**Kick-off: planetary gearbox for NEMA 23 motors**

Builders of small automation machines drive lead screws, belt axes and rotary tables with NEMA 23 steppers and servos. These motors run fast but lack torque. We want an inline planetary gearbox that bolts between the motor and the machine. Plan for 3,000 a year.

**Performance**
- Ratio exactly 20:1.
- 30 Nm lasting output at 3,000 motor rpm; 60 Nm momentarily without yielding.
- Output backlash 20 arcmin at most.
- Efficiency at least 90% at the rating.
- Shaft load 200 N sideways, 20 mm out from the mounting face, with 200 N thrust either way.
- 20,000 hours at the rating, without relubrication, in any attitude.

**Fixed interfaces**
- Motor: 38.1 mm spigot, four M4 screws on a 47.14 mm square, plain 10 mm shaft 20 to 31 mm long. Users change motors on site with hand tools, without opening the gears.
- Machine bracket: 60 mm square pad, 38.1 mm through bore, four M5 threads on a 47.14 mm square. The screws go in from the gearbox side.
- Output: 14 g6 shaft ending 35 mm from the mounting face, the last 30 mm usable, with a 5 mm parallel key and an M5 thread in the end.

**Size and surroundings**
- Units stand side by side, so nothing may project beyond the 60 mm square.
- At most 105 mm from mounting face to motor face, and 1.3 kg.
- Workshop dust and splashes, IP54 once installed; 0 to 40 °C ambient.

**Cost** matters: this is a mid-priced product, well below precision servo gearboxes.

**Means:** our own CNC turning and milling, gear cutting, grinding and assembly. Regular suppliers cover castings, forgings, pressings, mouldings, sheet metal, heat treatment, plating and standard machine parts.

## Design

**What 20:1 and 30 Nm ask of a 60 mm square**

At 3,000 motor rpm the output turns at 150 rpm, so 30 Nm is 471 W. At an estimated 94% efficiency the motor supplies 1.6 Nm, and 3.2 Nm at the 60 Nm peak. At that peak the gears put 57 Nm on the fixed ring. With the motor body's own 3 Nm, 60 Nm passes into the bracket.

One planetary stage would be shortest, but 20:1 needs a ring 19 times the size of its sun. With a 43.2 mm ring the sun is 2.3 mm across, and three 20.5 mm planets would stand only 19.7 mm apart. They collide at any scale, so I use two stages, 5:1 and 4:1.

The 4:1 stage goes at the slow end. Its 24-tooth sun is larger than the 18-tooth one, and flank stress there is about 8% lower than with the order reversed. Both stages share a 72-tooth ring at module 0.6, so one broached bore serves both. The planets have 27 and 24 teeth. Sun plus ring teeth divide by three in each stage, so the planets sit 120° apart.

**The slow stage sets the face width**

The second sun carries 30/4 = 7.5 Nm, or 7,500/3/7.2 = 347 N per planet. With 14 mm faces the flank stress is 2.49 × 190 × √(347/(14 × 14.4) × 2) ≈ 880 MPa, before contact ratio and load factors. The first stage's 6 mm faces would put it at about 1,340 MPa, which leaves too little for those factors below the 1,500 MPa or so that case-hardened flanks endure. Suns and planets are 20MnCr5, hobbed and case-hardened.

Each second-stage pin carries 30,000/3/14.4 = 694 N. A plain bush on the 6 mm pin would rub at 0.14 m/s. With friction of 0.1 the three lose 29 W, or 6% of the output, before any tooth loss. I therefore run each planet on fifteen loose 1.5 mm needles, with the pin and the ground planet bore as raceways. Two stamped spring-steel washers per planet keep them in.

A pin held at one end would lean by about 0.0015 rad at 694 N, or 0.02 mm across the planet's face, and load one end of the teeth. Both carriers are therefore cages with two walls, and the pins are pressed into both.

The first carrier has no bearing. It floats on its meshes, which evens out the load between planets. The second sun is pressed into it, and a spline carries the torque. The spline is the sun's own teeth, hobbed on along the shank. Thrust pads on the suns limit end play to 0.6 mm.

**Getting M5 heads past the barrel**

The bracket screws sit 33.33 mm from the axis and their heads have a radius of 4.25 mm, which leaves 29.08 mm. The barrel is 57.5 mm across, so plain heads pass with 0.33 mm to spare. Knurled heads may be up to 8.72 mm across and still have 0.22 mm; a 58 mm barrel would overlap them by 0.03 mm. A 60 mm barrel would block plain heads too.

A steel ring inside an aluminium sleeve would be lighter. However, only 6.4 mm lies between tooth roots and outside, and that must also hold M4 threads. The 42CrMo4 ring therefore is the barrel. It is turned from tube, broached, drilled, nitrided and nickel-plated. Its 45 mm end recesses are larger than the 44.7 mm roots, so the broach runs straight through.

Eight M4 screws join ring and output flange. At 6 kN each and friction of 0.1 they hold 8 × 6,000 × 0.1 × 25.63 mm = 123 Nm. Four would hold 61.5 Nm against 60, which is no margin. The input end sees only motor torque, so four long screws clamp the adapter and input housing there.

**A short output bearing pair**

Two sealed 6003 bearings sit either side of a 1.5 mm rib in the flange, with centres 11.5 mm apart. The front one stands partly inside the pilot. The 200 N side load acts 23 mm from its centre, so it carries 200 × 34.5/11.5 = 600 N and the rear one 400 N. With 200 N thrust the equivalent load is about 0.56 × 600 + 1.6 × 200 = 656 N. Life is (6,400/656)³ million turns, about 100,000 hours at 150 rpm. A wider pair would add length and mass for life nobody asked for. The price is that the bearings' radial play appears several times larger at the shaft tip.

Shaft and cage are one 42CrMo4 forging. Turning them from 40 mm bar would cut away over 440 g around the shaft. At 60 Nm, counting only the 11 mm circle left under the keyway inboard of the end thread, shear is 16 × 60,000/(π × 11³) = 230 MPa, and tempered 42CrMo4 yields in shear at about 0.58 × 650 = 375 MPa.

**Holding a plain motor shaft**

A grub screw would mark the shaft and sit off balance at 3,000 rpm. I use a hub slit on both sides, with two opposed M4 screws. They grip about 2 × 6,000 × 0.1 × 10 mm = 12 Nm, less what bends the jaws, against 3.2 Nm. One screw would give half that and unbalance the hub. Two holes in the adapter let a hexagon key in, so the motor comes off without opening the gears. One sealed 6903 carries the hub, and the first sun is pressed into its nose.

**Making and assembling 3,000 a year**

Flange, housing and adapter are turned from 6061-T6 bar, drilled, milled where needed and anodised. Casting tools would save little, since the seats, spigots and holes would still have to be cut. Both bearing seats and the spigot of the flange are finished in one chucking. Carrier and hub are turned 42CrMo4. Bearings, needles, pins, clips, spacer, shim, key and screws are bought.

1. Pack the second planets with greased needles and washers, slide them into the output cage and press in the pins.
2. Press on the rear bearing, add the spacer and slide the shaft into the flange. Press on the front bearing; fit shim, circlip and key.
3. Seal the ring's face, and screw the ring to the flange.
4. Press the second sun into the first carrier, load its planets likewise and mesh the group.
5. Fit bearing, hub and first sun to the input housing. Seal the joint, mesh the group, add the adapter and tighten the long screws.

The spacer is picked to the rib's width and sets the bearings' end float.

**Check against the brief**

- Ratio: met, (1 + 72/18) × (1 + 72/24) = 20.
- 30 Nm lasting: missed until the bracket that must carry off the heat is settled, see 0 to 40 °C below. The teeth are also to be tested, with the flank stress above.
- 60 Nm momentary: to be tested. Shaft, screws and clamp have margin, but I have not worked out the cage pillars, which must be done before release. The key is the tightest: 60,000/7/(1.7 × 15) = 336 MPa on its exposed side, against about 500 MPa for bright-drawn C45. The customer's pulley sees the same, and common aluminium ones would yield, so the data sheet must ask for a steel hub with a yield strength of at least 350 MPa.
- Backlash: to be tested on every unit. Teeth give 13.3 arcmin, needles and spline about 3.6, so 17 nominal. I expect 13 to 20 over a lot, which leaves nothing at the top, so the tolerances of teeth, pins and needles have to be added up before the first lot is cut.
- Efficiency: to be tested; estimate 94%.
- Shaft loads: met, about 100,000 bearing hours against 20,000.
- 20,000 hours: to be tested. The second-stage needles set the life; I estimate 25,000 hours with uneven sharing. The grease must last as long, in any attitude.
- Interfaces: met. The hub takes 10 mm shafts up to 31 mm; thinner ones need a sleeve or another hub. At the bracket, the barrel leaves the largest knurled M5 heads 33.33 − 4.36 − 28.75 = 0.22 mm.
- Motor change without opening the gears: met, as long as the sides with the key holes stay free. Units in a row must turn those sides outward.
- Envelope: met, 60 mm square and 91 mm between faces against 105, provided that the dust plugs sit flush.
- Mass: met, 1.15 kg against 1.3.
- IP54: to be tested. The bearing seals and the sealant close the gears, but the clamp's room stays open until the motor and two dust plugs are fitted. The plugs are not in the model yet.
- 0 to 40 °C: missed at the lasting 30 Nm until the bracket is settled. About 30 W leaves through some 0.018 m² of outer surface. At 10 W/m²K, still air alone would need a rise of nearly 170 °C, so the bracket must carry most of the heat. The smallest bracket that keeps grease and seals cool enough has to be worked out and stated before the lasting 30 Nm rating is released; a machine with less needs a fan blowing on the barrel, at extra cost. Units side by side shield each other's barrels, so whether a fan is enough there must still be tested. The model has neither bracket nor fan.
- Mid-range cost: not costed; parts and assembly still need a price at 3,000 a year.

design.py (build123d, millimetres) builds the pieces and their assembly, and ends with product, the parts list, where each made piece names the folder of its shop programs. Its other words: bodies: what moves as one, the first standing still; joins: how the copies of a body hold; joints: a tree, each at 0 in the pose drawn; couples: gears, screws, belts and cables; order: each copy with the way it comes from, and how far; show: about six seconds of the product at work; stands: false if it is held, hung or bolted down; mounted: what a wall, door or bench holds; planet: wheels on a carrier; yearly: how many are made in a year; spec: the ratings, loads, sizes and flows of such a product; fills: oil, gas, sand, potting or vacuum in a vessel, not drawn.

FILE: design.py
import math

from build123d import *

# Each piece has the gearbox's axis as z, rising from the output end toward the motor.

# Outside
FRAME, CORNER_R, CORNER_D = 60, 5, 80
BARREL_D = 57.5  # the heads of M5 mounting screws pass beside it, knurled ones too
RECESS_D = 45  # centres both housings in the ring gear
EDGE, LEAD = 0.3, 0.5  # broken edges, lead-in chamfers
NEMA_SQUARE, NEMA_PILOT = 47.14, 38.1  # NEMA 23: the motor's seat, repeated on the output face
SLIP = 0.04  # a spigot's play in its bore
PILOT_BORE = NEMA_PILOT + SLIP  # takes the motor's spigot

# Housing screws, M4
SCREW_D, SCREW_CORE, SCREW_HOLE, SCREW_BORE, SCREW_SINK = 4, 3.3, 4.5, 8, 4.6
SCREW_R, SCREW_ANGLE = (RECESS_D + BARREL_D) / 4, 22.5  # in the middle of the ring's wall
THREAD_DEPTH, CORE_DEPTH = 10, 13
ADAPTER_SCREWS = 4
FLANGE_SCREWS = 8  # their friction carries the output torque
FLANGE_SCREW_L, ADAPTER_SCREW_L = 20, 30

# Output flange
PLATE_T, FLANGE_L = 8, 17
NECK_D, NECK_L, NECK_R = FRAME, 4, 0.5  # beyond it the neck tapers down to the barrel
MOUNT_HOLE = 5.5
SCALLOP_D = 10  # room for the heads of the mounting screws
PILOT_H = 2  # NEMA 23 pilot on the output face
FLANGE_BORE_DEPTH = 4.5  # the housing screws are sunk in the output face
RIB_D, RIB_W = 32, 1.5  # between the outer rings of the two bearings

# Ring gear
RING_L = 38
SPIGOT_H, HOUSING_SPIGOT_H = 2.5, 2  # of the flange and of the input housing
TEETH_FROM, TEETH_TO = SPIGOT_H + 0.5, RING_L - HOUSING_SPIGOT_H - 0.5  # the floors of the recesses
TOOTH_LEAD = 0.6  # chamfer on the ends of inner teeth

# Input housing
HOUSING_L, BOSS_H = 11, 5.5
CAVITY_D, CAVITY_DEPTH = 42, 3  # room for the first carrier
SHOULDER_D, SHOULDER_Z = 26.5, 5.5

# Motor adapter
ADAPTER_L, CONE_ANGLE = 25, 30
CONE_L = (CORNER_D - BARREL_D) / 2 * math.tan(math.radians(CONE_ANGLE))
ACCESS_D, ACCESS_OFFSET, ACCESS_DEPTH = 10, 6.5, 10
ADAPTER_BORE_DEPTH = 13

# Gear train, (1 + 72/18) x (1 + 72/24) = 20:1
MODULE, PRESSURE_ANGLE = 0.6, 20
THINNING = 0.025  # off each tooth; that of both gears is the backlash of a mesh
SUN_THINNING = {1: THINNING, 2: 0.01}  # the second sun floats, so it can mesh closer
RING_TEETH, PLANETS = 72, 3
SUN_TEETH = {1: 18, 2: 24}
PLANET_TEETH = {stage: (RING_TEETH - teeth) // 2 for stage, teeth in SUN_TEETH.items()}
ORBIT = {stage: MODULE * (teeth + PLANET_TEETH[stage]) / 2 for stage, teeth in SUN_TEETH.items()}
RATIO = {stage: 1 + RING_TEETH / teeth for stage, teeth in SUN_TEETH.items()}
# A stage whose planets have an odd number of teeth stands half a ring tooth further round.
PHASE = {stage: teeth % 2 * 180 / RING_TEETH for stage, teeth in PLANET_TEETH.items()}
RING_TIP_D = MODULE * (RING_TEETH - 1.5)  # short tips clear the planets' roots
RING_BORE = RING_TIP_D - 0.2  # before broaching
PLANET_W = {1: 6, 2: 14}  # the second stage carries four times the torque
SUN_W = {1: 7.8, 2: 15}  # leaves the first carrier 0.6 of end play
PLANET_BORE = 9.01  # G6, the needles' outer raceway
PIP_D, PIP_H = 6, 0.3  # thrust pad on each sun's end
CENTRE_D = 2.5  # 60 degree centre holes, for hobbing and grinding
SHANK_D, SHANK_L = {1: 8, 2: MODULE * SUN_TEETH[2]}, {1: 6, 2: 5.5}  # the second sun's teeth run on along its shank as a spline
SHANK_PRESS = {1: 0.04, 2: 0.03}  # the first sun's plain shank drives by its grip alone
SPLINE_MINOR_D, SPLINE_PLAY = MODULE * (SUN_TEETH[2] - 1.5), 0.005  # the flanks' play allows for the quench
SPLINE_BORE = SPLINE_MINOR_D - 0.2  # before broaching
RELIEF_W, RELIEF_DEPTH = 1, 0.3  # at ground shoulders
WASHER_D, WASHER_HOLE, WASHER_T = 11, 6.1, 0.5

# Planet cages
CAGE_D, CAGE_GAP = 40, 0.5
CAGE_L, CAGE_BORE, CAGE_WALL = {1: 14, 2: 22}, {1: 17, 2: 18}, {1: 3, 2: 4}
PIN_HOLE, PIN_SINK = 5.975, 6.6  # reamed to grip the pin, with a lead-in
WINDOW_D, WINDOW_R = 40, 25.5
WINDOW_H = {stage: width + 2 * WASHER_T + 0.2 for stage, width in PLANET_W.items()}
CARRIER_BOSS_D, CARRIER_BOSS_H = 17, 3
NOSE_IN = 3  # how far the hub's nose reaches into the first carrier

# Output shaft
SHAFT_D, SHAFT_OUT = 14, 35  # g6, drawn at its nominal size
SHAFT_USABLE, COLLAR_D = 30, 22
END_CENTRE_D, END_THREAD_D, END_THREAD_L, END_CORE_D, END_CORE_L = 8.1, 5, 12.5, 4.2, 17  # tapped centre hole DIN 332 D M5
KEY_W, KEY_L, KEY_FROM_TIP = 5, 20, 3  # DIN 6885 A
KEYWAY_W, KEYWAY_DEPTH = 4.98, 3  # P9

# Clamping hub
HUB_D, HUB_SETBACK, SLIT_W, SLIT_ANGLE = 22.5, 5, 1, 47
HUB_BORE = 10  # H7, for NEMA 23 and 24 motors with a 10 mm shaft
MOTOR_SHAFT_L = 31  # the longest that it takes
JAW_L, SLIT_DEPTH, WAIST_D = 10, 16, 14  # the jaws flex at the waist
HUB_COLLAR_D, HUB_COLLAR_L, NOSE_D, NOSE_L = 20, 2, 15, 4
CLAMP_OFFSET, CLAMP_SEAT, CLAMP_HOLE, CLAMP_BORE, CLAMP_SCREW_L = 8, 4, 4.2, 7.5, 10

# Bought parts
BEARING_BORE, JOURNAL_D = 17, 17.005  # k5
OUT_BEARING_D, OUT_BEARING_W, OUT_BEARING_RACE, OUT_SEAL_D = 35, 10, 22.8, 31.4  # 6003-2RS
IN_BEARING_D, IN_BEARING_W, IN_BEARING_RACE, IN_SEAL_D = 30, 7, 21.2, 27.8  # 6903-2RS
PIN_D = 6  # h6, the needles' inner raceway; as long as the cage
NEEDLE_D, NEEDLES = 1.5, 15  # a full complement of loose rollers in each planet
NEEDLE_L = {stage: width - 0.2 for stage, width in PLANET_W.items()}
SHAFT_CLIP = dict(groove=16.2, t=1, lug=3.8, back=2.3, hole=1.7, gap=3.3)  # DIN 471 17 x 1
IN_CLIP = dict(groove=31.4, t=1.2, lug=4.8, back=3, hole=2, gap=5.5)  # DIN 472 30 x 1.2
CLIP_PLAY = 0.1
SHIM_D, SHIM_T = 24, 0.3  # DIN 988; picked at assembly to fill the gap under the circlip
SPACER_T = RIB_W  # DIN 988 support washer between the inner rings; picked to the rib's width, it sets the bearings' end float

# Stations along the axis, from the output face
HOUSING_Z = FLANGE_L + RING_L
ADAPTER_Z = HOUSING_Z + HOUSING_L
MOTOR_Z = ADAPTER_Z + ADAPTER_L
RIB_Z = OUT_BEARING_W - PILOT_H
REAR_BEARING_Z = RIB_Z + RIB_W
CAGE_Z = {2: REAR_BEARING_Z + OUT_BEARING_W + CAGE_GAP}
CAGE_Z[1] = CAGE_Z[2] + CAGE_L[2] + CAGE_GAP
SUN_Z = {1: CAGE_Z[1] + CAGE_L[1] - NOSE_IN, 2: CAGE_Z[1] - CARRIER_BOSS_H}
IN_BEARING_Z = HOUSING_Z + SHOULDER_Z

# The same, from the origins of the output shaft (its cage) and the hub (its nose)
TIP_Z = -CAGE_Z[2] - SHAFT_OUT
STEP_Z = TIP_Z + SHAFT_USABLE
SHAFT_GROOVE_Z = -CAGE_Z[2] - PILOT_H - SHIM_T + CLIP_PLAY
KEY_Z = TIP_Z + KEY_FROM_TIP + KEY_L / 2
HUB_L = MOTOR_Z - HUB_SETBACK - SUN_Z[1]
HUB_BORE_DEPTH = MOTOR_SHAFT_L - HUB_SETBACK + 0.5
HUB_GROOVE_Z = IN_BEARING_Z - SUN_Z[1]
HUB_COLLAR_Z = HUB_GROOVE_Z + IN_BEARING_W
CLAMP_Z = HUB_L - JAW_L / 2

UP = (Align.CENTER, Align.CENTER, Align.MIN)
DOWN = (Align.CENTER, Align.CENTER, Align.MAX)


def tan(degrees):
    return math.tan(math.radians(degrees))


def half_section(*corners):
    """The sketch of a turned piece, from corners (diameter, z) or (diameter, z, chamfer)."""
    with BuildSketch(Plane.XZ) as section:
        Polygon(*[(d / 2, z) for d, z, *_ in corners], align=None)
        for d, z, size in (corner for corner in corners if len(corner) == 3):
            chamfer(section.vertices().sort_by_distance((d / 2, z))[0], size)
    return section.sketch


def ring_groove(inner_d, outer_d, z, width):
    """The ring that a groove takes away, from z upward."""
    with BuildPart() as ring:
        with BuildSketch(Plane.XY.offset(z)):
            Circle(outer_d / 2)
            Circle(inner_d / 2, mode=Mode.SUBTRACT)
        extrude(amount=width)
    return ring.part


def drilled(d, depth):
    """A blind hole with its drill point, from z = 0 downward."""
    with BuildPart() as hole:
        revolve(half_section((0, 0), (d, 0), (d, -depth), (0, -depth - d / 2 * tan(20))), Axis.Z)
    return hole.part


def tapped():
    """A blind, countersunk M4 hole, from z = 0 downward."""
    with BuildPart() as hole:
        add(drilled(SCREW_CORE, CORE_DEPTH))
        Cylinder(SCREW_D / 2, THREAD_DEPTH, align=DOWN)
        Cone(0, SCREW_SINK / 2, SCREW_SINK / 2, align=DOWN)
    return hole.part


def centre_depth(d):
    """Depth of a 60 degree centre hole."""
    return d / 2 / tan(30)


def screw_places(count):
    return PolarLocations(SCREW_R, count, SCREW_ANGLE)


def nema_places():
    return GridLocations(NEMA_SQUARE, NEMA_SQUARE, 2, 2)


def involute_teeth(teeth, thinning, root, low, high, tip):
    """A toothed outline with a tooth on +x. The flanks run from low to high, the arcs between them pass root and tip (modules from the pitch circle)."""
    pitch_r, angle = MODULE * teeth / 2, math.radians(PRESSURE_ANGLE)

    def point(height, turn):
        return Vector(pitch_r + height * MODULE, 0).rotate(Axis.Z, turn)

    def half_tooth(height):
        roll = math.acos(min(1, pitch_r * math.cos(angle) / (pitch_r + height * MODULE)))
        return math.degrees((math.pi * MODULE / 2 - thinning) / (2 * pitch_r) + math.tan(angle) - angle - math.tan(roll) + roll)

    heights, step = [low + (high - low) * k / 6 for k in range(7)], 360 / teeth
    with BuildSketch() as outline:
        with BuildLine():
            for turn in (k * step for k in range(teeth)):
                rising = Spline([point(h, turn - half_tooth(h)) for h in heights])
                falling = Spline([point(h, turn + half_tooth(h)) for h in reversed(heights)])
                ThreePointArc(rising @ 1, point(tip, turn), falling @ 0)
                ThreePointArc(falling @ 1, point(root, turn + step / 2), point(low, turn + step - half_tooth(low)))
        make_face()
    return outline.sketch


def spur_outline(teeth, thinning):
    return involute_teeth(teeth, thinning, -1.25, -1, 1, 1)


def ring_outline():
    """The toothed hole of the ring, turned so that one of the ring's teeth lies on +x."""
    tip = (RING_TIP_D / MODULE - RING_TEETH) / 2
    return involute_teeth(RING_TEETH, -THINNING, tip, tip, 1.05, 1.25).rotate(Axis.Z, 180 / RING_TEETH)


def spline_outline():
    """The first carrier's splined hole: the second sun's teeth, up to their pitch circle."""
    minor = (SPLINE_MINOR_D / MODULE - SUN_TEETH[2]) / 2
    return involute_teeth(SUN_TEETH[2], SUN_THINNING[2] - SPLINE_PLAY, minor, minor, 0, 0).rotate(Axis.Z, PHASE[2] - PHASE[1])


def tip_diameter(teeth):
    return MODULE * (teeth + 2)


def make_output_flange():
    end, spigot, pilot = FLANGE_L + SPIGOT_H, RECESS_D - SLIP, NEMA_PILOT - SLIP
    with BuildPart() as flange:
        revolve(half_section(
            (OUT_BEARING_D, -PILOT_H, EDGE), (pilot, -PILOT_H, EDGE), (pilot, 0), (CORNER_D, 0, EDGE), (CORNER_D, PLATE_T), (NECK_D, PLATE_T), (NECK_D, PLATE_T + NECK_L),
            (BARREL_D, FLANGE_L), (spigot, FLANGE_L), (spigot, end, EDGE), (OUT_BEARING_D, end, EDGE),
            (OUT_BEARING_D, REAR_BEARING_Z), (RIB_D, REAR_BEARING_Z), (RIB_D, RIB_Z), (OUT_BEARING_D, RIB_Z)), Axis.Z)
        fillet(flange.edges().filter_by(GeomType.CIRCLE).filter_by_position(Axis.Z, PLATE_T, PLATE_T).filter_by(lambda edge: math.isclose(edge.radius, NECK_D / 2)), NECK_R)
        with BuildSketch():
            RectangleRounded(FRAME, FRAME, CORNER_R)
        extrude(amount=end, both=True, mode=Mode.INTERSECT)
        with Locations((0, 0, PLATE_T)), nema_places():
            Cylinder(SCALLOP_D / 2, FLANGE_L, align=UP, mode=Mode.SUBTRACT)
            Hole(MOUNT_HOLE / 2)
        with screw_places(FLANGE_SCREWS), Locations(Rot(180, 0, 0)):
            CounterBoreHole(SCREW_HOLE / 2, SCREW_BORE / 2, FLANGE_BORE_DEPTH)
    return flange.part


def make_ring_gear():
    with BuildPart() as ring:
        revolve(half_section(
            (RING_BORE, TEETH_FROM, TOOTH_LEAD), (RECESS_D, TEETH_FROM), (RECESS_D, 0, LEAD), (BARREL_D, 0, EDGE), (BARREL_D, RING_L, EDGE),
            (RECESS_D, RING_L, LEAD), (RECESS_D, TEETH_TO), (RING_BORE, TEETH_TO, TOOTH_LEAD)), Axis.Z)
        extrude(ring_outline(), RING_L, mode=Mode.SUBTRACT)
        for count, end in ((FLANGE_SCREWS, Rot(180, 0, 0)), (ADAPTER_SCREWS, Pos(0, 0, RING_L))):
            with screw_places(count), Locations(end):
                add(tapped(), mode=Mode.SUBTRACT)
    return ring.part


def make_input_housing():
    end, spigot, boss = HOUSING_L + BOSS_H, RECESS_D - SLIP, PILOT_BORE - SLIP
    with BuildPart() as housing:
        revolve(half_section(
            (CAVITY_D, -HOUSING_SPIGOT_H), (spigot, -HOUSING_SPIGOT_H, EDGE), (spigot, 0), (BARREL_D, 0, EDGE), (BARREL_D, HOUSING_L), (boss, HOUSING_L), (boss, end, EDGE),
            (IN_BEARING_D, end, EDGE), (IN_BEARING_D, SHOULDER_Z), (SHOULDER_D, SHOULDER_Z), (SHOULDER_D, CAVITY_DEPTH), (CAVITY_D, CAVITY_DEPTH)), Axis.Z)
        add(ring_groove(IN_BEARING_D, IN_CLIP["groove"], SHOULDER_Z + IN_BEARING_W, IN_CLIP["t"] + CLIP_PLAY), mode=Mode.SUBTRACT)
        with screw_places(ADAPTER_SCREWS):
            Hole(SCREW_HOLE / 2)
    return housing.part


def make_motor_adapter():
    with BuildPart() as adapter:
        revolve(half_section(
            (PILOT_BORE, 0, LEAD), (BARREL_D, 0), (CORNER_D, CONE_L), (CORNER_D, ADAPTER_L), (PILOT_BORE, ADAPTER_L, EDGE)), Axis.Z)
        with BuildSketch():
            RectangleRounded(FRAME, FRAME, CORNER_R)
        extrude(amount=ADAPTER_L, mode=Mode.INTERSECT)
        with Locations((0, 0, ADAPTER_L)):
            with screw_places(ADAPTER_SCREWS):
                CounterBoreHole(SCREW_HOLE / 2, SCREW_BORE / 2, ADAPTER_BORE_DEPTH)
            with nema_places():
                add(tapped(), mode=Mode.SUBTRACT)
        with PolarLocations(ACCESS_OFFSET, 2), Locations(Pos(0, FRAME / 2, ADAPTER_L - ACCESS_DEPTH) * Rot(-90, 0, 0)):
            Cylinder(ACCESS_D / 2, FRAME / 2, align=DOWN, mode=Mode.SUBTRACT)  # for the clamp screws' key
    return adapter.part


def cage(stage):
    """Two walls on three pillars, with a window and a pin hole for each planet."""
    length, bore, wall = CAGE_L[stage], CAGE_BORE[stage], CAGE_WALL[stage]
    with BuildPart() as body:
        revolve(half_section((0, 0), (CAGE_D, 0, EDGE), (CAGE_D, length, EDGE), (bore, length, EDGE), (bore, wall), (0, wall)), Axis.Z)
        with Locations((0, 0, wall)), PolarLocations(WINDOW_R, PLANETS):
            Cylinder(WINDOW_D / 2, WINDOW_H[stage], align=UP, mode=Mode.SUBTRACT)
        with Locations((0, 0, length)), PolarLocations(ORBIT[stage], PLANETS):
            CounterSinkHole(PIN_HOLE / 2, PIN_SINK / 2, counter_sink_angle=90)
    return body.part


def make_output_shaft():
    slot = SHAFT_CLIP["t"] + CLIP_PLAY
    with BuildPart() as shaft:
        add(cage(2))
        revolve(half_section(
            (0, TIP_Z + centre_depth(END_CENTRE_D)), (END_CENTRE_D, TIP_Z), (SHAFT_D, TIP_Z, LEAD), (SHAFT_D, STEP_Z), (JOURNAL_D, STEP_Z, EDGE),
            (JOURNAL_D, -CAGE_GAP), (COLLAR_D, -CAGE_GAP), (COLLAR_D, 0), (0, 0)), Axis.Z)
        add(ring_groove(SHAFT_CLIP["groove"], JOURNAL_D, SHAFT_GROOVE_Z - slot, slot), mode=Mode.SUBTRACT)
        for d, shoulder in ((SHAFT_D, STEP_Z), (JOURNAL_D, -CAGE_GAP)):
            add(ring_groove(d - 2 * RELIEF_DEPTH, d, shoulder - RELIEF_W, RELIEF_W), mode=Mode.SUBTRACT)
        with Locations(Pos(0, 0, TIP_Z) * Rot(180, 0, 0)):
            add(drilled(END_CORE_D, END_CORE_L), mode=Mode.SUBTRACT)
            Cylinder(END_THREAD_D / 2, END_THREAD_L, align=DOWN, mode=Mode.SUBTRACT)
        with Locations((0, 0, CAGE_WALL[2])):
            Cone(0, CENTRE_D / 2, centre_depth(CENTRE_D), align=DOWN, mode=Mode.SUBTRACT)
        with BuildSketch(Plane((0, SHAFT_D / 2, KEY_Z), x_dir=(0, 0, 1), z_dir=(0, 1, 0))):
            SlotOverall(KEY_L, KEYWAY_W)
        extrude(amount=-KEYWAY_DEPTH, mode=Mode.SUBTRACT)
    return shaft.part


def make_first_carrier():
    with BuildPart() as carrier:
        add(cage(1))
        revolve(half_section((0, -CARRIER_BOSS_H), (CARRIER_BOSS_D, -CARRIER_BOSS_H, EDGE), (CARRIER_BOSS_D, 0), (0, 0)), Axis.Z)
        with Locations(Pos(0, 0, -CARRIER_BOSS_H) * Rot(180, 0, 0)):
            CounterSinkHole(SPLINE_BORE / 2, SPLINE_BORE / 2 + TOOTH_LEAD, counter_sink_angle=90)
        extrude(spline_outline(), CAGE_L[1], both=True, mode=Mode.SUBTRACT)
    return carrier.part


def sun(stage):
    shank, top, width, centre = SHANK_D[stage] + SHANK_PRESS[stage], SHANK_L[stage], SUN_W[stage], centre_depth(CENTRE_D)
    blank = tip_diameter(SUN_TEETH[stage]) + 2 * EDGE
    with BuildPart() as gear:
        revolve(half_section(
            (0, -width - PIP_H + centre), (CENTRE_D, -width - PIP_H), (PIP_D, -width - PIP_H), (PIP_D, -width), (blank, -width, 2 * EDGE), (blank, 0),
            (shank, 0), (shank, top, LEAD), (CENTRE_D, top), (0, top - centre)), Axis.Z)
        add(ring_groove(shank - 2 * RELIEF_DEPTH, shank, 0, RELIEF_W), mode=Mode.SUBTRACT)
        extrude(spur_outline(SUN_TEETH[stage], SUN_THINNING[stage]), CAGE_L[stage], both=True, mode=Mode.INTERSECT)
    return gear.part


def make_first_sun():
    return sun(1)


def make_second_sun():
    return sun(2)


def planet(stage):
    blank, width = tip_diameter(PLANET_TEETH[stage]) + 2 * EDGE, PLANET_W[stage]
    with BuildPart() as gear:
        revolve(half_section((PLANET_BORE, 0, EDGE), (blank, 0, 2 * EDGE), (blank, width, 2 * EDGE), (PLANET_BORE, width, EDGE)), Axis.Z)
        extrude(spur_outline(PLANET_TEETH[stage], THINNING), CAGE_L[stage], both=True, mode=Mode.INTERSECT)
    return gear.part


def make_first_planet():
    return planet(1)


def make_second_planet():
    return planet(2)


def make_thrust_washer():
    with BuildPart() as washer:
        Cylinder(WASHER_D / 2, WASHER_T, align=UP)
        Hole(WASHER_HOLE / 2)
    return washer.part


def clamp_places():
    """The seats of the two opposed clamp screws."""
    return [Rot(0, 0, turn) * Pos(CLAMP_OFFSET, CLAMP_SEAT, CLAMP_Z) * Rot(-90, 0, 0) for turn in (0, 180)]


def make_clamping_hub():
    waist, jaws, floor, slot = HUB_COLLAR_Z + HUB_COLLAR_L, HUB_L - JAW_L, HUB_L - HUB_BORE_DEPTH, SHAFT_CLIP["t"] + CLIP_PLAY
    with BuildPart() as hub:
        revolve(half_section(
            (SHANK_D[1], 0, EDGE), (NOSE_D, 0, EDGE), (NOSE_D, NOSE_L), (JOURNAL_D, NOSE_L, EDGE), (JOURNAL_D, HUB_COLLAR_Z), (HUB_COLLAR_D, HUB_COLLAR_Z),
            (HUB_COLLAR_D, waist), (WAIST_D, waist), (WAIST_D, jaws), (HUB_D, jaws), (HUB_D, HUB_L, EDGE), (HUB_BORE, HUB_L, LEAD), (HUB_BORE, floor), (SHANK_D[1], floor)), Axis.Z)
        add(ring_groove(SHAFT_CLIP["groove"], JOURNAL_D, HUB_GROOVE_Z - slot, slot), mode=Mode.SUBTRACT)
        add(ring_groove(JOURNAL_D - 2 * RELIEF_DEPTH, JOURNAL_D, HUB_COLLAR_Z - RELIEF_W, RELIEF_W), mode=Mode.SUBTRACT)
        add(ring_groove(HUB_BORE, HUB_BORE + 2 * RELIEF_DEPTH, floor, RELIEF_W), mode=Mode.SUBTRACT)
        with Locations((0, 0, HUB_L)):
            Box(2 * HUB_D, SLIT_W, SLIT_DEPTH, align=DOWN, mode=Mode.SUBTRACT)
        with Locations(*clamp_places()):
            Cylinder(CLAMP_BORE / 2, HUB_D, align=UP, mode=Mode.SUBTRACT)
            Cylinder(CLAMP_HOLE / 2, CLAMP_SEAT, align=DOWN, mode=Mode.SUBTRACT)
            Cylinder(SCREW_D / 2, HUB_D, align=DOWN, mode=Mode.SUBTRACT)
    return hub.part


def make_screw(length):
    """ISO 4762 M4."""
    with BuildPart() as screw:
        revolve(half_section((0, -length), (SCREW_D, -length, 0.45), (SCREW_D, 0), (7, 0), (7, 4, 0.35), (0, 4)), Axis.Z)
        with BuildSketch(Plane.XY.offset(4)):
            RegularPolygon(1.5, 6, major_radius=False)
        extrude(amount=-2.2, mode=Mode.SUBTRACT)
    return screw.part


def make_inner_ring(race, width):
    with BuildPart() as ring:
        revolve(half_section((BEARING_BORE, 0, EDGE), (race, 0, EDGE), (race, width, EDGE), (BEARING_BORE, width, EDGE)), Axis.Z)
    return ring.part


def make_outer_ring(race, seal, outside, width):
    # The balls and the two recessed lip seals are drawn as part of the outer ring
    with BuildPart() as ring:
        revolve(half_section((race + 0.2, 0), (outside, 0, EDGE), (outside, width, EDGE), (race + 0.2, width)), Axis.Z)
        with Locations((0, 0, 0), (0, 0, width)):
            Cylinder(seal / 2, 2 * EDGE, mode=Mode.SUBTRACT)
    return ring.part


def make_needle(stage):
    with BuildPart() as needle:
        Cylinder(NEEDLE_D / 2, NEEDLE_L[stage])
    return needle.part


def make_planet_pin(stage):
    with BuildPart() as pin:
        revolve(half_section((0, 0), (PIN_D - 0.6, 0), (PIN_D, 0.8), (PIN_D, CAGE_L[stage], EDGE), (0, CAGE_L[stage])), Axis.Z)
    return pin.part


def make_shaft_circlip(groove, t, lug, back, hole, gap):
    seat, across = groove / 2, gap / 2 + hole
    with BuildPart() as clip:
        with BuildSketch():
            with Locations((0, 0.2 * back)):
                Circle(seat + 0.8 * back)
            Rectangle(gap + 4 * hole, seat + lug, align=(Align.CENTER, Align.MAX))
            Circle(seat + lug, mode=Mode.INTERSECT)
            Circle(seat, mode=Mode.SUBTRACT)
            Rectangle(gap, groove, align=(Align.CENTER, Align.MAX), mode=Mode.SUBTRACT)
            with Locations([(side * across, -math.sqrt((seat + lug - hole) ** 2 - across**2)) for side in (-1, 1)]):
                Circle(hole / 2, mode=Mode.SUBTRACT)
        extrude(amount=t)
    return clip.part


def make_bore_circlip(groove, t, lug, back, hole, gap):
    seat, across = groove / 2, gap / 2 + hole
    with BuildPart() as clip:
        with BuildSketch():
            Circle(seat)
            with Locations((0, -0.2 * back)):
                Circle(seat - 0.8 * back, mode=Mode.SUBTRACT)
            Rectangle(gap + 4 * hole, seat, align=(Align.CENTER, Align.MAX))
            Circle(seat, mode=Mode.INTERSECT)
            Circle(seat - lug, mode=Mode.SUBTRACT)
            Rectangle(gap, groove, align=(Align.CENTER, Align.MAX), mode=Mode.SUBTRACT)
            with Locations([(side * across, -math.sqrt((seat - lug + hole) ** 2 - across**2)) for side in (-1, 1)]):
                Circle(hole / 2, mode=Mode.SUBTRACT)
        extrude(amount=t)
    return clip.part


def make_shim(thickness):
    with BuildPart() as shim:
        Cylinder(SHIM_D / 2, thickness, align=UP)
        Hole(BEARING_BORE / 2 + 0.03)
    return shim.part


def make_key():
    with BuildPart() as key:
        with BuildSketch():
            SlotOverall(KEY_L, KEY_W)
        extrude(amount=KEY_W)
        chamfer(key.edges().filter_by(Plane.XY), EDGE)
    return key.part


PLANET_Z = {stage: wall + WINDOW_H[stage] / 2 for stage, wall in CAGE_WALL.items()}  # middle of a planet in its cage


def station(z, turn=0):
    """A place on the gearbox's axis, z from the output face."""
    return Pos(0, -z, FRAME / 2) * Rot(90, 0, 0) * Rot(0, 0, turn)


def orbit(stage, z):
    """The planets' places, z from the cage's face, each turned to mesh with sun and ring."""
    teeth, places = PLANET_TEETH[stage], []
    for turn in range(0, 360, 360 // PLANETS):
        spin = 180 + (180 + turn * SUN_TEETH[stage]) / teeth
        places.append(station(CAGE_Z[stage], PHASE[stage] + turn) * Pos(ORBIT[stage], 0, z) * Rot(0, 0, spin))
    return places


def needle_places(stage):
    return [at * around for at in orbit(stage, PLANET_Z[stage]) for around in PolarLocations((PIN_D + PLANET_BORE) / 4, NEEDLES)]


def washer_places(stage):
    return [*orbit(stage, CAGE_WALL[stage]), *orbit(stage, CAGE_WALL[stage] + WINDOW_H[stage] - WASHER_T)]


if __name__ == "__main__":
    washer, first_pin, second_pin, first_needle, second_needle = make_thrust_washer(), make_planet_pin(1), make_planet_pin(2), make_needle(1), make_needle(2)
    first_planet, second_planet, shaft_clip = make_first_planet(), make_second_planet(), make_shaft_circlip(**SHAFT_CLIP)
    out_inner = make_inner_ring(OUT_BEARING_RACE, OUT_BEARING_W)
    out_outer = make_outer_ring(OUT_BEARING_RACE, OUT_SEAL_D, OUT_BEARING_D, OUT_BEARING_W)
    flange_screw, adapter_screw = make_screw(FLANGE_SCREW_L), make_screw(ADAPTER_SCREW_L)
    shaft_at, hub_at = station(CAGE_Z[2], PHASE[2]), station(SUN_Z[1], SLIT_ANGLE)
    assembly = Compound(children=[
        station(0) * make_output_flange(),  # Output flange-1
        station(FLANGE_L) * make_ring_gear(),  # Ring gear-1
        station(HOUSING_Z) * make_input_housing(),  # Input housing-1
        station(ADAPTER_Z) * make_motor_adapter(),  # Motor adapter-1
        *[station(FLANGE_BORE_DEPTH) * at * Rot(180, 0, 0) * flange_screw for at in screw_places(FLANGE_SCREWS)],  # Flange screw
        *[station(MOTOR_Z - ADAPTER_BORE_DEPTH) * at * adapter_screw for at in screw_places(ADAPTER_SCREWS)],  # Adapter screw
        shaft_at * make_output_shaft(),  # Output shaft-1
        shaft_at * Pos(0, SHAFT_D / 2 - KEYWAY_DEPTH, KEY_Z) * Rot(-90, 0, 90) * make_key(),  # Key-1
        *[station(z) * out_inner for z in (-PILOT_H, REAR_BEARING_Z)],  # Output bearing inner ring
        *[station(z) * out_outer for z in (-PILOT_H, REAR_BEARING_Z)],  # Output bearing outer ring
        station(RIB_Z) * make_shim(SPACER_T),  # Bearing spacer-1
        station(-PILOT_H - SHIM_T) * make_shim(SHIM_T),  # Shim-1
        *[station(z - SHAFT_CLIP["t"]) * shaft_clip for z in (-PILOT_H - SHIM_T, IN_BEARING_Z)],  # Shaft circlip
        station(CAGE_Z[1], PHASE[1]) * make_first_carrier(),  # First carrier-1
        station(SUN_Z[1], PHASE[1]) * make_first_sun(),  # First sun-1
        station(SUN_Z[2], PHASE[2]) * make_second_sun(),  # Second sun-1
        *[at * first_planet for at in orbit(1, PLANET_Z[1] - PLANET_W[1] / 2)],  # First planet
        *[at * second_planet for at in orbit(2, PLANET_Z[2] - PLANET_W[2] / 2)],  # Second planet
        *[at * first_pin for at in orbit(1, 0)],  # First planet pin
        *[at * second_pin for at in orbit(2, 0)],  # Second planet pin
        *[at * first_needle for at in needle_places(1)],  # First needle roller
        *[at * second_needle for at in needle_places(2)],  # Second needle roller
        *[at * washer for stage in (1, 2) for at in washer_places(stage)],  # Thrust washer
        hub_at * make_clamping_hub(),  # Clamping hub-1
        *[hub_at * at * make_screw(CLAMP_SCREW_L) for at in clamp_places()],  # Clamp screw
        station(IN_BEARING_Z) * make_inner_ring(IN_BEARING_RACE, IN_BEARING_W),  # Input bearing inner ring-1
        station(IN_BEARING_Z) * make_outer_ring(IN_BEARING_RACE, IN_SEAL_D, IN_BEARING_D, IN_BEARING_W),  # Input bearing outer ring-1
        station(IN_BEARING_Z + IN_BEARING_W) * make_bore_circlip(**IN_CLIP),  # Input bore circlip-1
    ])

TO_MOTOR, TO_OUTPUT = [0, -1, 0], [0, 1, 0]
CARRIER = {1: "First carrier-1", 2: "Output shaft-1"}
CARRIER_BODY = {1: "carrier", 2: "output"}
SUN = {1: "First sun-1", 2: "Second sun-1"}
SUN_JOINT = {1: "input", 2: "carrier"}
STAGE = {1: "First", 2: "Second"}
# Each planet: its number among all six, its stage, its copy and its place
PLANET_SETS = [(PLANETS * (stage - 1) + k, stage, f"{name} planet-{k}", at.position)
               for stage, name in STAGE.items() for k, at in enumerate(orbit(stage, PLANET_Z[stage]), 1)]


def made(folder, material, finish):
    return {"folder": folder, "material": material, "finish": finish}


def on_pin(n, stage):
    """A planet's pin, its two washers and its needles."""
    k = n - PLANETS * (stage - 1)
    washers = [f"Thrust washer-{n + PLANETS * (stage - 1 + side)}" for side in (0, 1)]
    return [f"{STAGE[stage]} planet pin-{k}", *washers, *copies(f"{STAGE[stage]} needle roller", k * NEEDLES)[-NEEDLES:]]


def on_pins(stage):
    return [copy for n, s, *_ in PLANET_SETS if s == stage for copy in on_pin(n, stage)]


def hinge(name, on, at):
    return {"name": name, "type": "hinge", "on": on, "moves": name, "at": list(at), "axis": TO_MOTOR}


def put(copies, way, travel):
    return {"put": copies, "from": list(way), "travel": travel}


def loading(stage):
    """Each planet is packed with greased needles and two washers on a short dummy pin, and slides into its window; its own pin pushes the dummy out."""
    steps = []
    for n, s, copy, at in PLANET_SETS:
        if s == stage:
            pin, front, rear, *needles = on_pin(n, stage)
            outward = Vector(at.X, 0, at.Z - FRAME / 2).normalized()
            pack = [{"put": [front]}, put([copy], TO_MOTOR, 2), *[put([needle], TO_MOTOR, 16) for needle in needles], put([rear], TO_MOTOR, 2)]
            steps += [{"group": f"planet {n}", "steps": pack}, put([f"@planet {n}"], outward, 20), put([pin], TO_MOTOR, 24)]
    return steps


def copies(piece, count):
    return [f"{piece}-{k + 1}" for k in range(count)]


BEARING_STEEL = {"material": "bearing steel 100Cr6", "finish": "ground steel"}
OUT_BEARING = {**BEARING_STEEL, "bought": "deep groove ball bearing 6003-2RS sealed, 17 x 35 x 10, 6.4 kN"}
IN_BEARING = {**BEARING_STEEL, "bought": "deep groove ball bearing 6903-2RS sealed, 17 x 30 x 7, 4.6 kN"}
PIN_STEEL = {"material": "hardened steel, 60 HRC", "finish": "ground steel"}
CIRCLIP = {"material": "spring steel", "finish": "blackened spring steel", "flexible": True}

product = {
    "name": "Planetary gearbox 20:1 for a NEMA 23 motor",
    "yearly": 3000,
    "pieces": {
        "Output flange": made("output_flange", "aluminium 6061-T6", "aluminium"),
        "Ring gear": made("ring_gear", "alloy steel 42CrMo4", "#c9b89e nickel"),
        "Input housing": made("input_housing", "aluminium 6061-T6", "aluminium"),
        "Motor adapter": made("motor_adapter", "aluminium 6061-T6", "aluminium"),
        "Output shaft": made("output_shaft", "alloy steel 42CrMo4", "steel"),
        "First carrier": made("first_carrier", "alloy steel 42CrMo4", "steel"),
        "Clamping hub": {**made("clamping_hub", "alloy steel 42CrMo4", "steel"), "inside": "blackened steel"},
        "First sun": made("first_sun", "case-hardening steel 20MnCr5", "steel"),
        "Second sun": made("second_sun", "case-hardening steel 20MnCr5", "steel"),
        "First planet": made("first_planet", "case-hardening steel 20MnCr5", "steel"),
        "Second planet": made("second_planet", "case-hardening steel 20MnCr5", "steel"),
        "Thrust washer": made("thrust_washer", "spring steel", "steel"),
        # All screws are class 12.9; the flange and adapter screws are set with medium threadlocker
        "Flange screw": {"bought": f"ISO4762 M4x{FLANGE_SCREW_L}", "finish": "blackened steel"},
        "Adapter screw": {"bought": f"ISO4762 M4x{ADAPTER_SCREW_L}", "finish": "blackened steel"},
        "Clamp screw": {"bought": f"ISO4762 M4x{CLAMP_SCREW_L}", "finish": "blackened steel"},
        "Output bearing inner ring": {**OUT_BEARING, "grams": 14},
        "Output bearing outer ring": {**OUT_BEARING, "grams": 25},
        "Input bearing inner ring": {**IN_BEARING, "grams": 7},
        "Input bearing outer ring": {**IN_BEARING, "grams": 10},
        "First needle roller": {**BEARING_STEEL, "bought": "needle roller DIN 5402-3 B 1.5 x 5.8 G2, sort 0/-2", "grams": 0.08},
        "Second needle roller": {**BEARING_STEEL, "bought": "needle roller DIN 5402-3 B 1.5 x 13.8 G2, sort 0/-2", "grams": 0.19},
        "First planet pin": {**PIN_STEEL, "bought": "hardened dowel pin 6 h6 x 14, steel", "grams": 3.1},
        "Second planet pin": {**PIN_STEEL, "bought": "hardened dowel pin 6 h6 x 22, steel", "grams": 4.9},
        "Key": {"bought": "parallel key DIN6885 A 5 x 5 x 20, steel C45", "material": "steel C45", "finish": "bright steel", "grams": 3.7},
        "Shim": {"bought": "shim ring 17 x 24 x 0.3, steel, DIN 988", "material": "steel strip, cold rolled", "finish": "steel", "grams": 0.5},
        "Bearing spacer": {"bought": "support washer 17 x 24 x 1.5, hardened steel, DIN 988 S", "material": "spring steel", "finish": "ground steel", "grams": 2.7},
        "Shaft circlip": {**CIRCLIP, "bought": "shaft circlip DIN 471 17 x 1, groove 16.2 x 1.1", "grams": 0.8},
        "Input bore circlip": {**CIRCLIP, "bought": "bore circlip DIN 472 30 x 1.2, groove 31.4 x 1.3", "grams": 2},
    },
    # Needles and thrust washers turn freely on their pins, but are counted with their carrier
    "bodies": {
        "housing": ["Output flange-1"],
        "input": ["Clamping hub-1", "First sun-1", "Input bearing inner ring-1", "Shaft circlip-2", *copies("Clamp screw", 2)],
        "carrier": ["First carrier-1", "Second sun-1", *on_pins(1)],
        "output": ["Output shaft-1", "Key-1", "Bearing spacer-1", "Shim-1", "Shaft circlip-1", *copies("Output bearing inner ring", 2), *on_pins(2)],
        **{f"planet {n}": [copy] for n, _, copy, _ in PLANET_SETS},
    },
    "joins": [
        ["First sun-1", "Clamping hub-1", "press"],
        ["Second sun-1", "First carrier-1", "press"],  # a spline carries the torque; only its major diameter is pressed
        ["Key-1", "Output shaft-1", "press"],
        ["Input bearing inner ring-1", "Clamping hub-1", "press"],
        *[[ring, "Output shaft-1", "press"] for ring in copies("Output bearing inner ring", 2)],
        *[[on_pin(n, stage)[0], CARRIER[stage], "press"] for n, stage, *_ in PLANET_SETS],
        # Anaerobic flange sealant closes both end faces of the ring gear; the screws carry the load
        *[["Ring gear-1", housing, "glue"] for housing in ("Output flange-1", "Input housing-1")],
    ],
    # The hub's jaws flex shut on the motor's shaft by a few hundredths and have no joint
    "joints": [
        hinge("input", "housing", station(IN_BEARING_Z + IN_BEARING_W / 2).position),
        hinge("carrier", "housing", station(CAGE_Z[1]).position),  # it has no bearing: it floats on the meshes
        hinge("output", "housing", station(RIB_Z).position),
        *[hinge(f"planet {n}", CARRIER_BODY[stage], at) for n, stage, _, at in PLANET_SETS],
    ],
    # Each planet also rolls in the fixed ring gear, which sets these ratios
    "couples": [
        {"follows": "carrier", "drive": "input", "ratio": 1 / RATIO[1], "between": ["First planet-1", SUN[1]], "planet": True},
        {"follows": "output", "drive": "carrier", "ratio": 1 / RATIO[2], "between": ["Second planet-1", SUN[2]], "planet": True},
        *[{"follows": f"planet {n}", "drive": SUN_JOINT[stage], "ratio": -RING_TEETH / PLANET_TEETH[stage] / RATIO[stage], "between": [copy, SUN[stage]], "planet": True}
          for n, stage, copy, _ in PLANET_SETS],
    ],
    "order": [
        {"put": ["Output flange-1"]},
        {"group": "output stage", "steps": [
            {"put": ["Output shaft-1"]}, *loading(2),
            put(["Output bearing inner ring-2", "Output bearing outer ring-2"], TO_OUTPUT, 58),
            put(["Bearing spacer-1"], TO_OUTPUT, 48)]},
        put(["@output stage"], TO_MOTOR, 60),
        put(["Output bearing inner ring-1", "Output bearing outer ring-1"], TO_OUTPUT, 46),  # pressed on its inner ring, home against the spacer
        put(["Shim-1"], TO_OUTPUT, 36),
        put(["Shaft circlip-1"], TO_OUTPUT, 36),
        put(["Key-1"], [0, 0, 1], 6),
        put(["Ring gear-1"], TO_MOTOR, 28),
        put(copies("Flange screw", FLANGE_SCREWS), TO_OUTPUT, 28),
        {"group": "first stage", "steps": [{"put": ["First carrier-1"]}, put(["Second sun-1"], TO_OUTPUT, 10), *loading(1)]},
        put(["@first stage"], TO_MOTOR, 35),  # greased first; the sun finds its mesh, then the planets theirs, with a little turning
        {"group": "input end", "steps": [
            {"put": ["Input housing-1"]},
            put(["Input bearing inner ring-1", "Input bearing outer ring-1"], TO_MOTOR, 12),
            put(["Input bore circlip-1"], TO_MOTOR, 6),
            {"group": "hub", "steps": [
                {"put": ["Clamping hub-1"]},
                put(["First sun-1"], TO_OUTPUT, 8),
                *[put([f"Clamp screw-{k}"], Vector(0, 0, 1).rotate(Axis.Y, turn - SLIT_ANGLE), 20) for k, turn in ((1, 0), (2, 180))]]},
            put(["@hub"], TO_MOTOR, 32),
            put(["Shaft circlip-2"], TO_OUTPUT, 20)]},
        put(["@input end"], TO_MOTOR, 18),
        put(["Motor adapter-1"], TO_MOTOR, 22),
        put(copies("Adapter screw", ADAPTER_SCREWS), TO_MOTOR, 45),
    ],
    "show": [{"move": {"input": 3600}, "seconds": 6, "steady": True}],
    "stands": False,
    "mounted": ["Output flange-1"],  # bolted to the machine through its four corner holes
    "fills": [{"in": "Ring gear-1", "of": "synthetic grease", "litres": 0.01}],
    "spec": {
        "size": [FRAME, MOTOR_Z + SHAFT_OUT, FRAME],
        "grams": 1150,
        "mates": [["Motor adapter-1", "NEMA 23 mount"], ["Output shaft-1", "keyed shaft 14"], ["Output shaft-1", f"M{END_THREAD_D}"],
                  ["Output flange-1", f"holes {NEMA_SQUARE}"], ["Clamping hub-1", f"bore {HUB_BORE} H7"]],
        "ip": 54,  # the gear chamber; the clamp's room stays open until the motor and two dust plugs, packed loose, are fitted
        "work": [{"drive": "input", "by": "motor", "out": "output", "travel": 360 / RATIO[1] / RATIO[2], "newtons": 30000, "rated": 1900}],
        "loads": [{"joint": "output", "newton_metres": 30},
                  {"on": "Output shaft-1", "newtons": 240, "way": [0, 0, -1], "at": list(station(CAGE_Z[2] + KEY_Z).position)},
                  {"on": "Output shaft-1", "newtons": 220, "way": TO_MOTOR, "at": list(station(-SHAFT_OUT).position)}],
    },
}
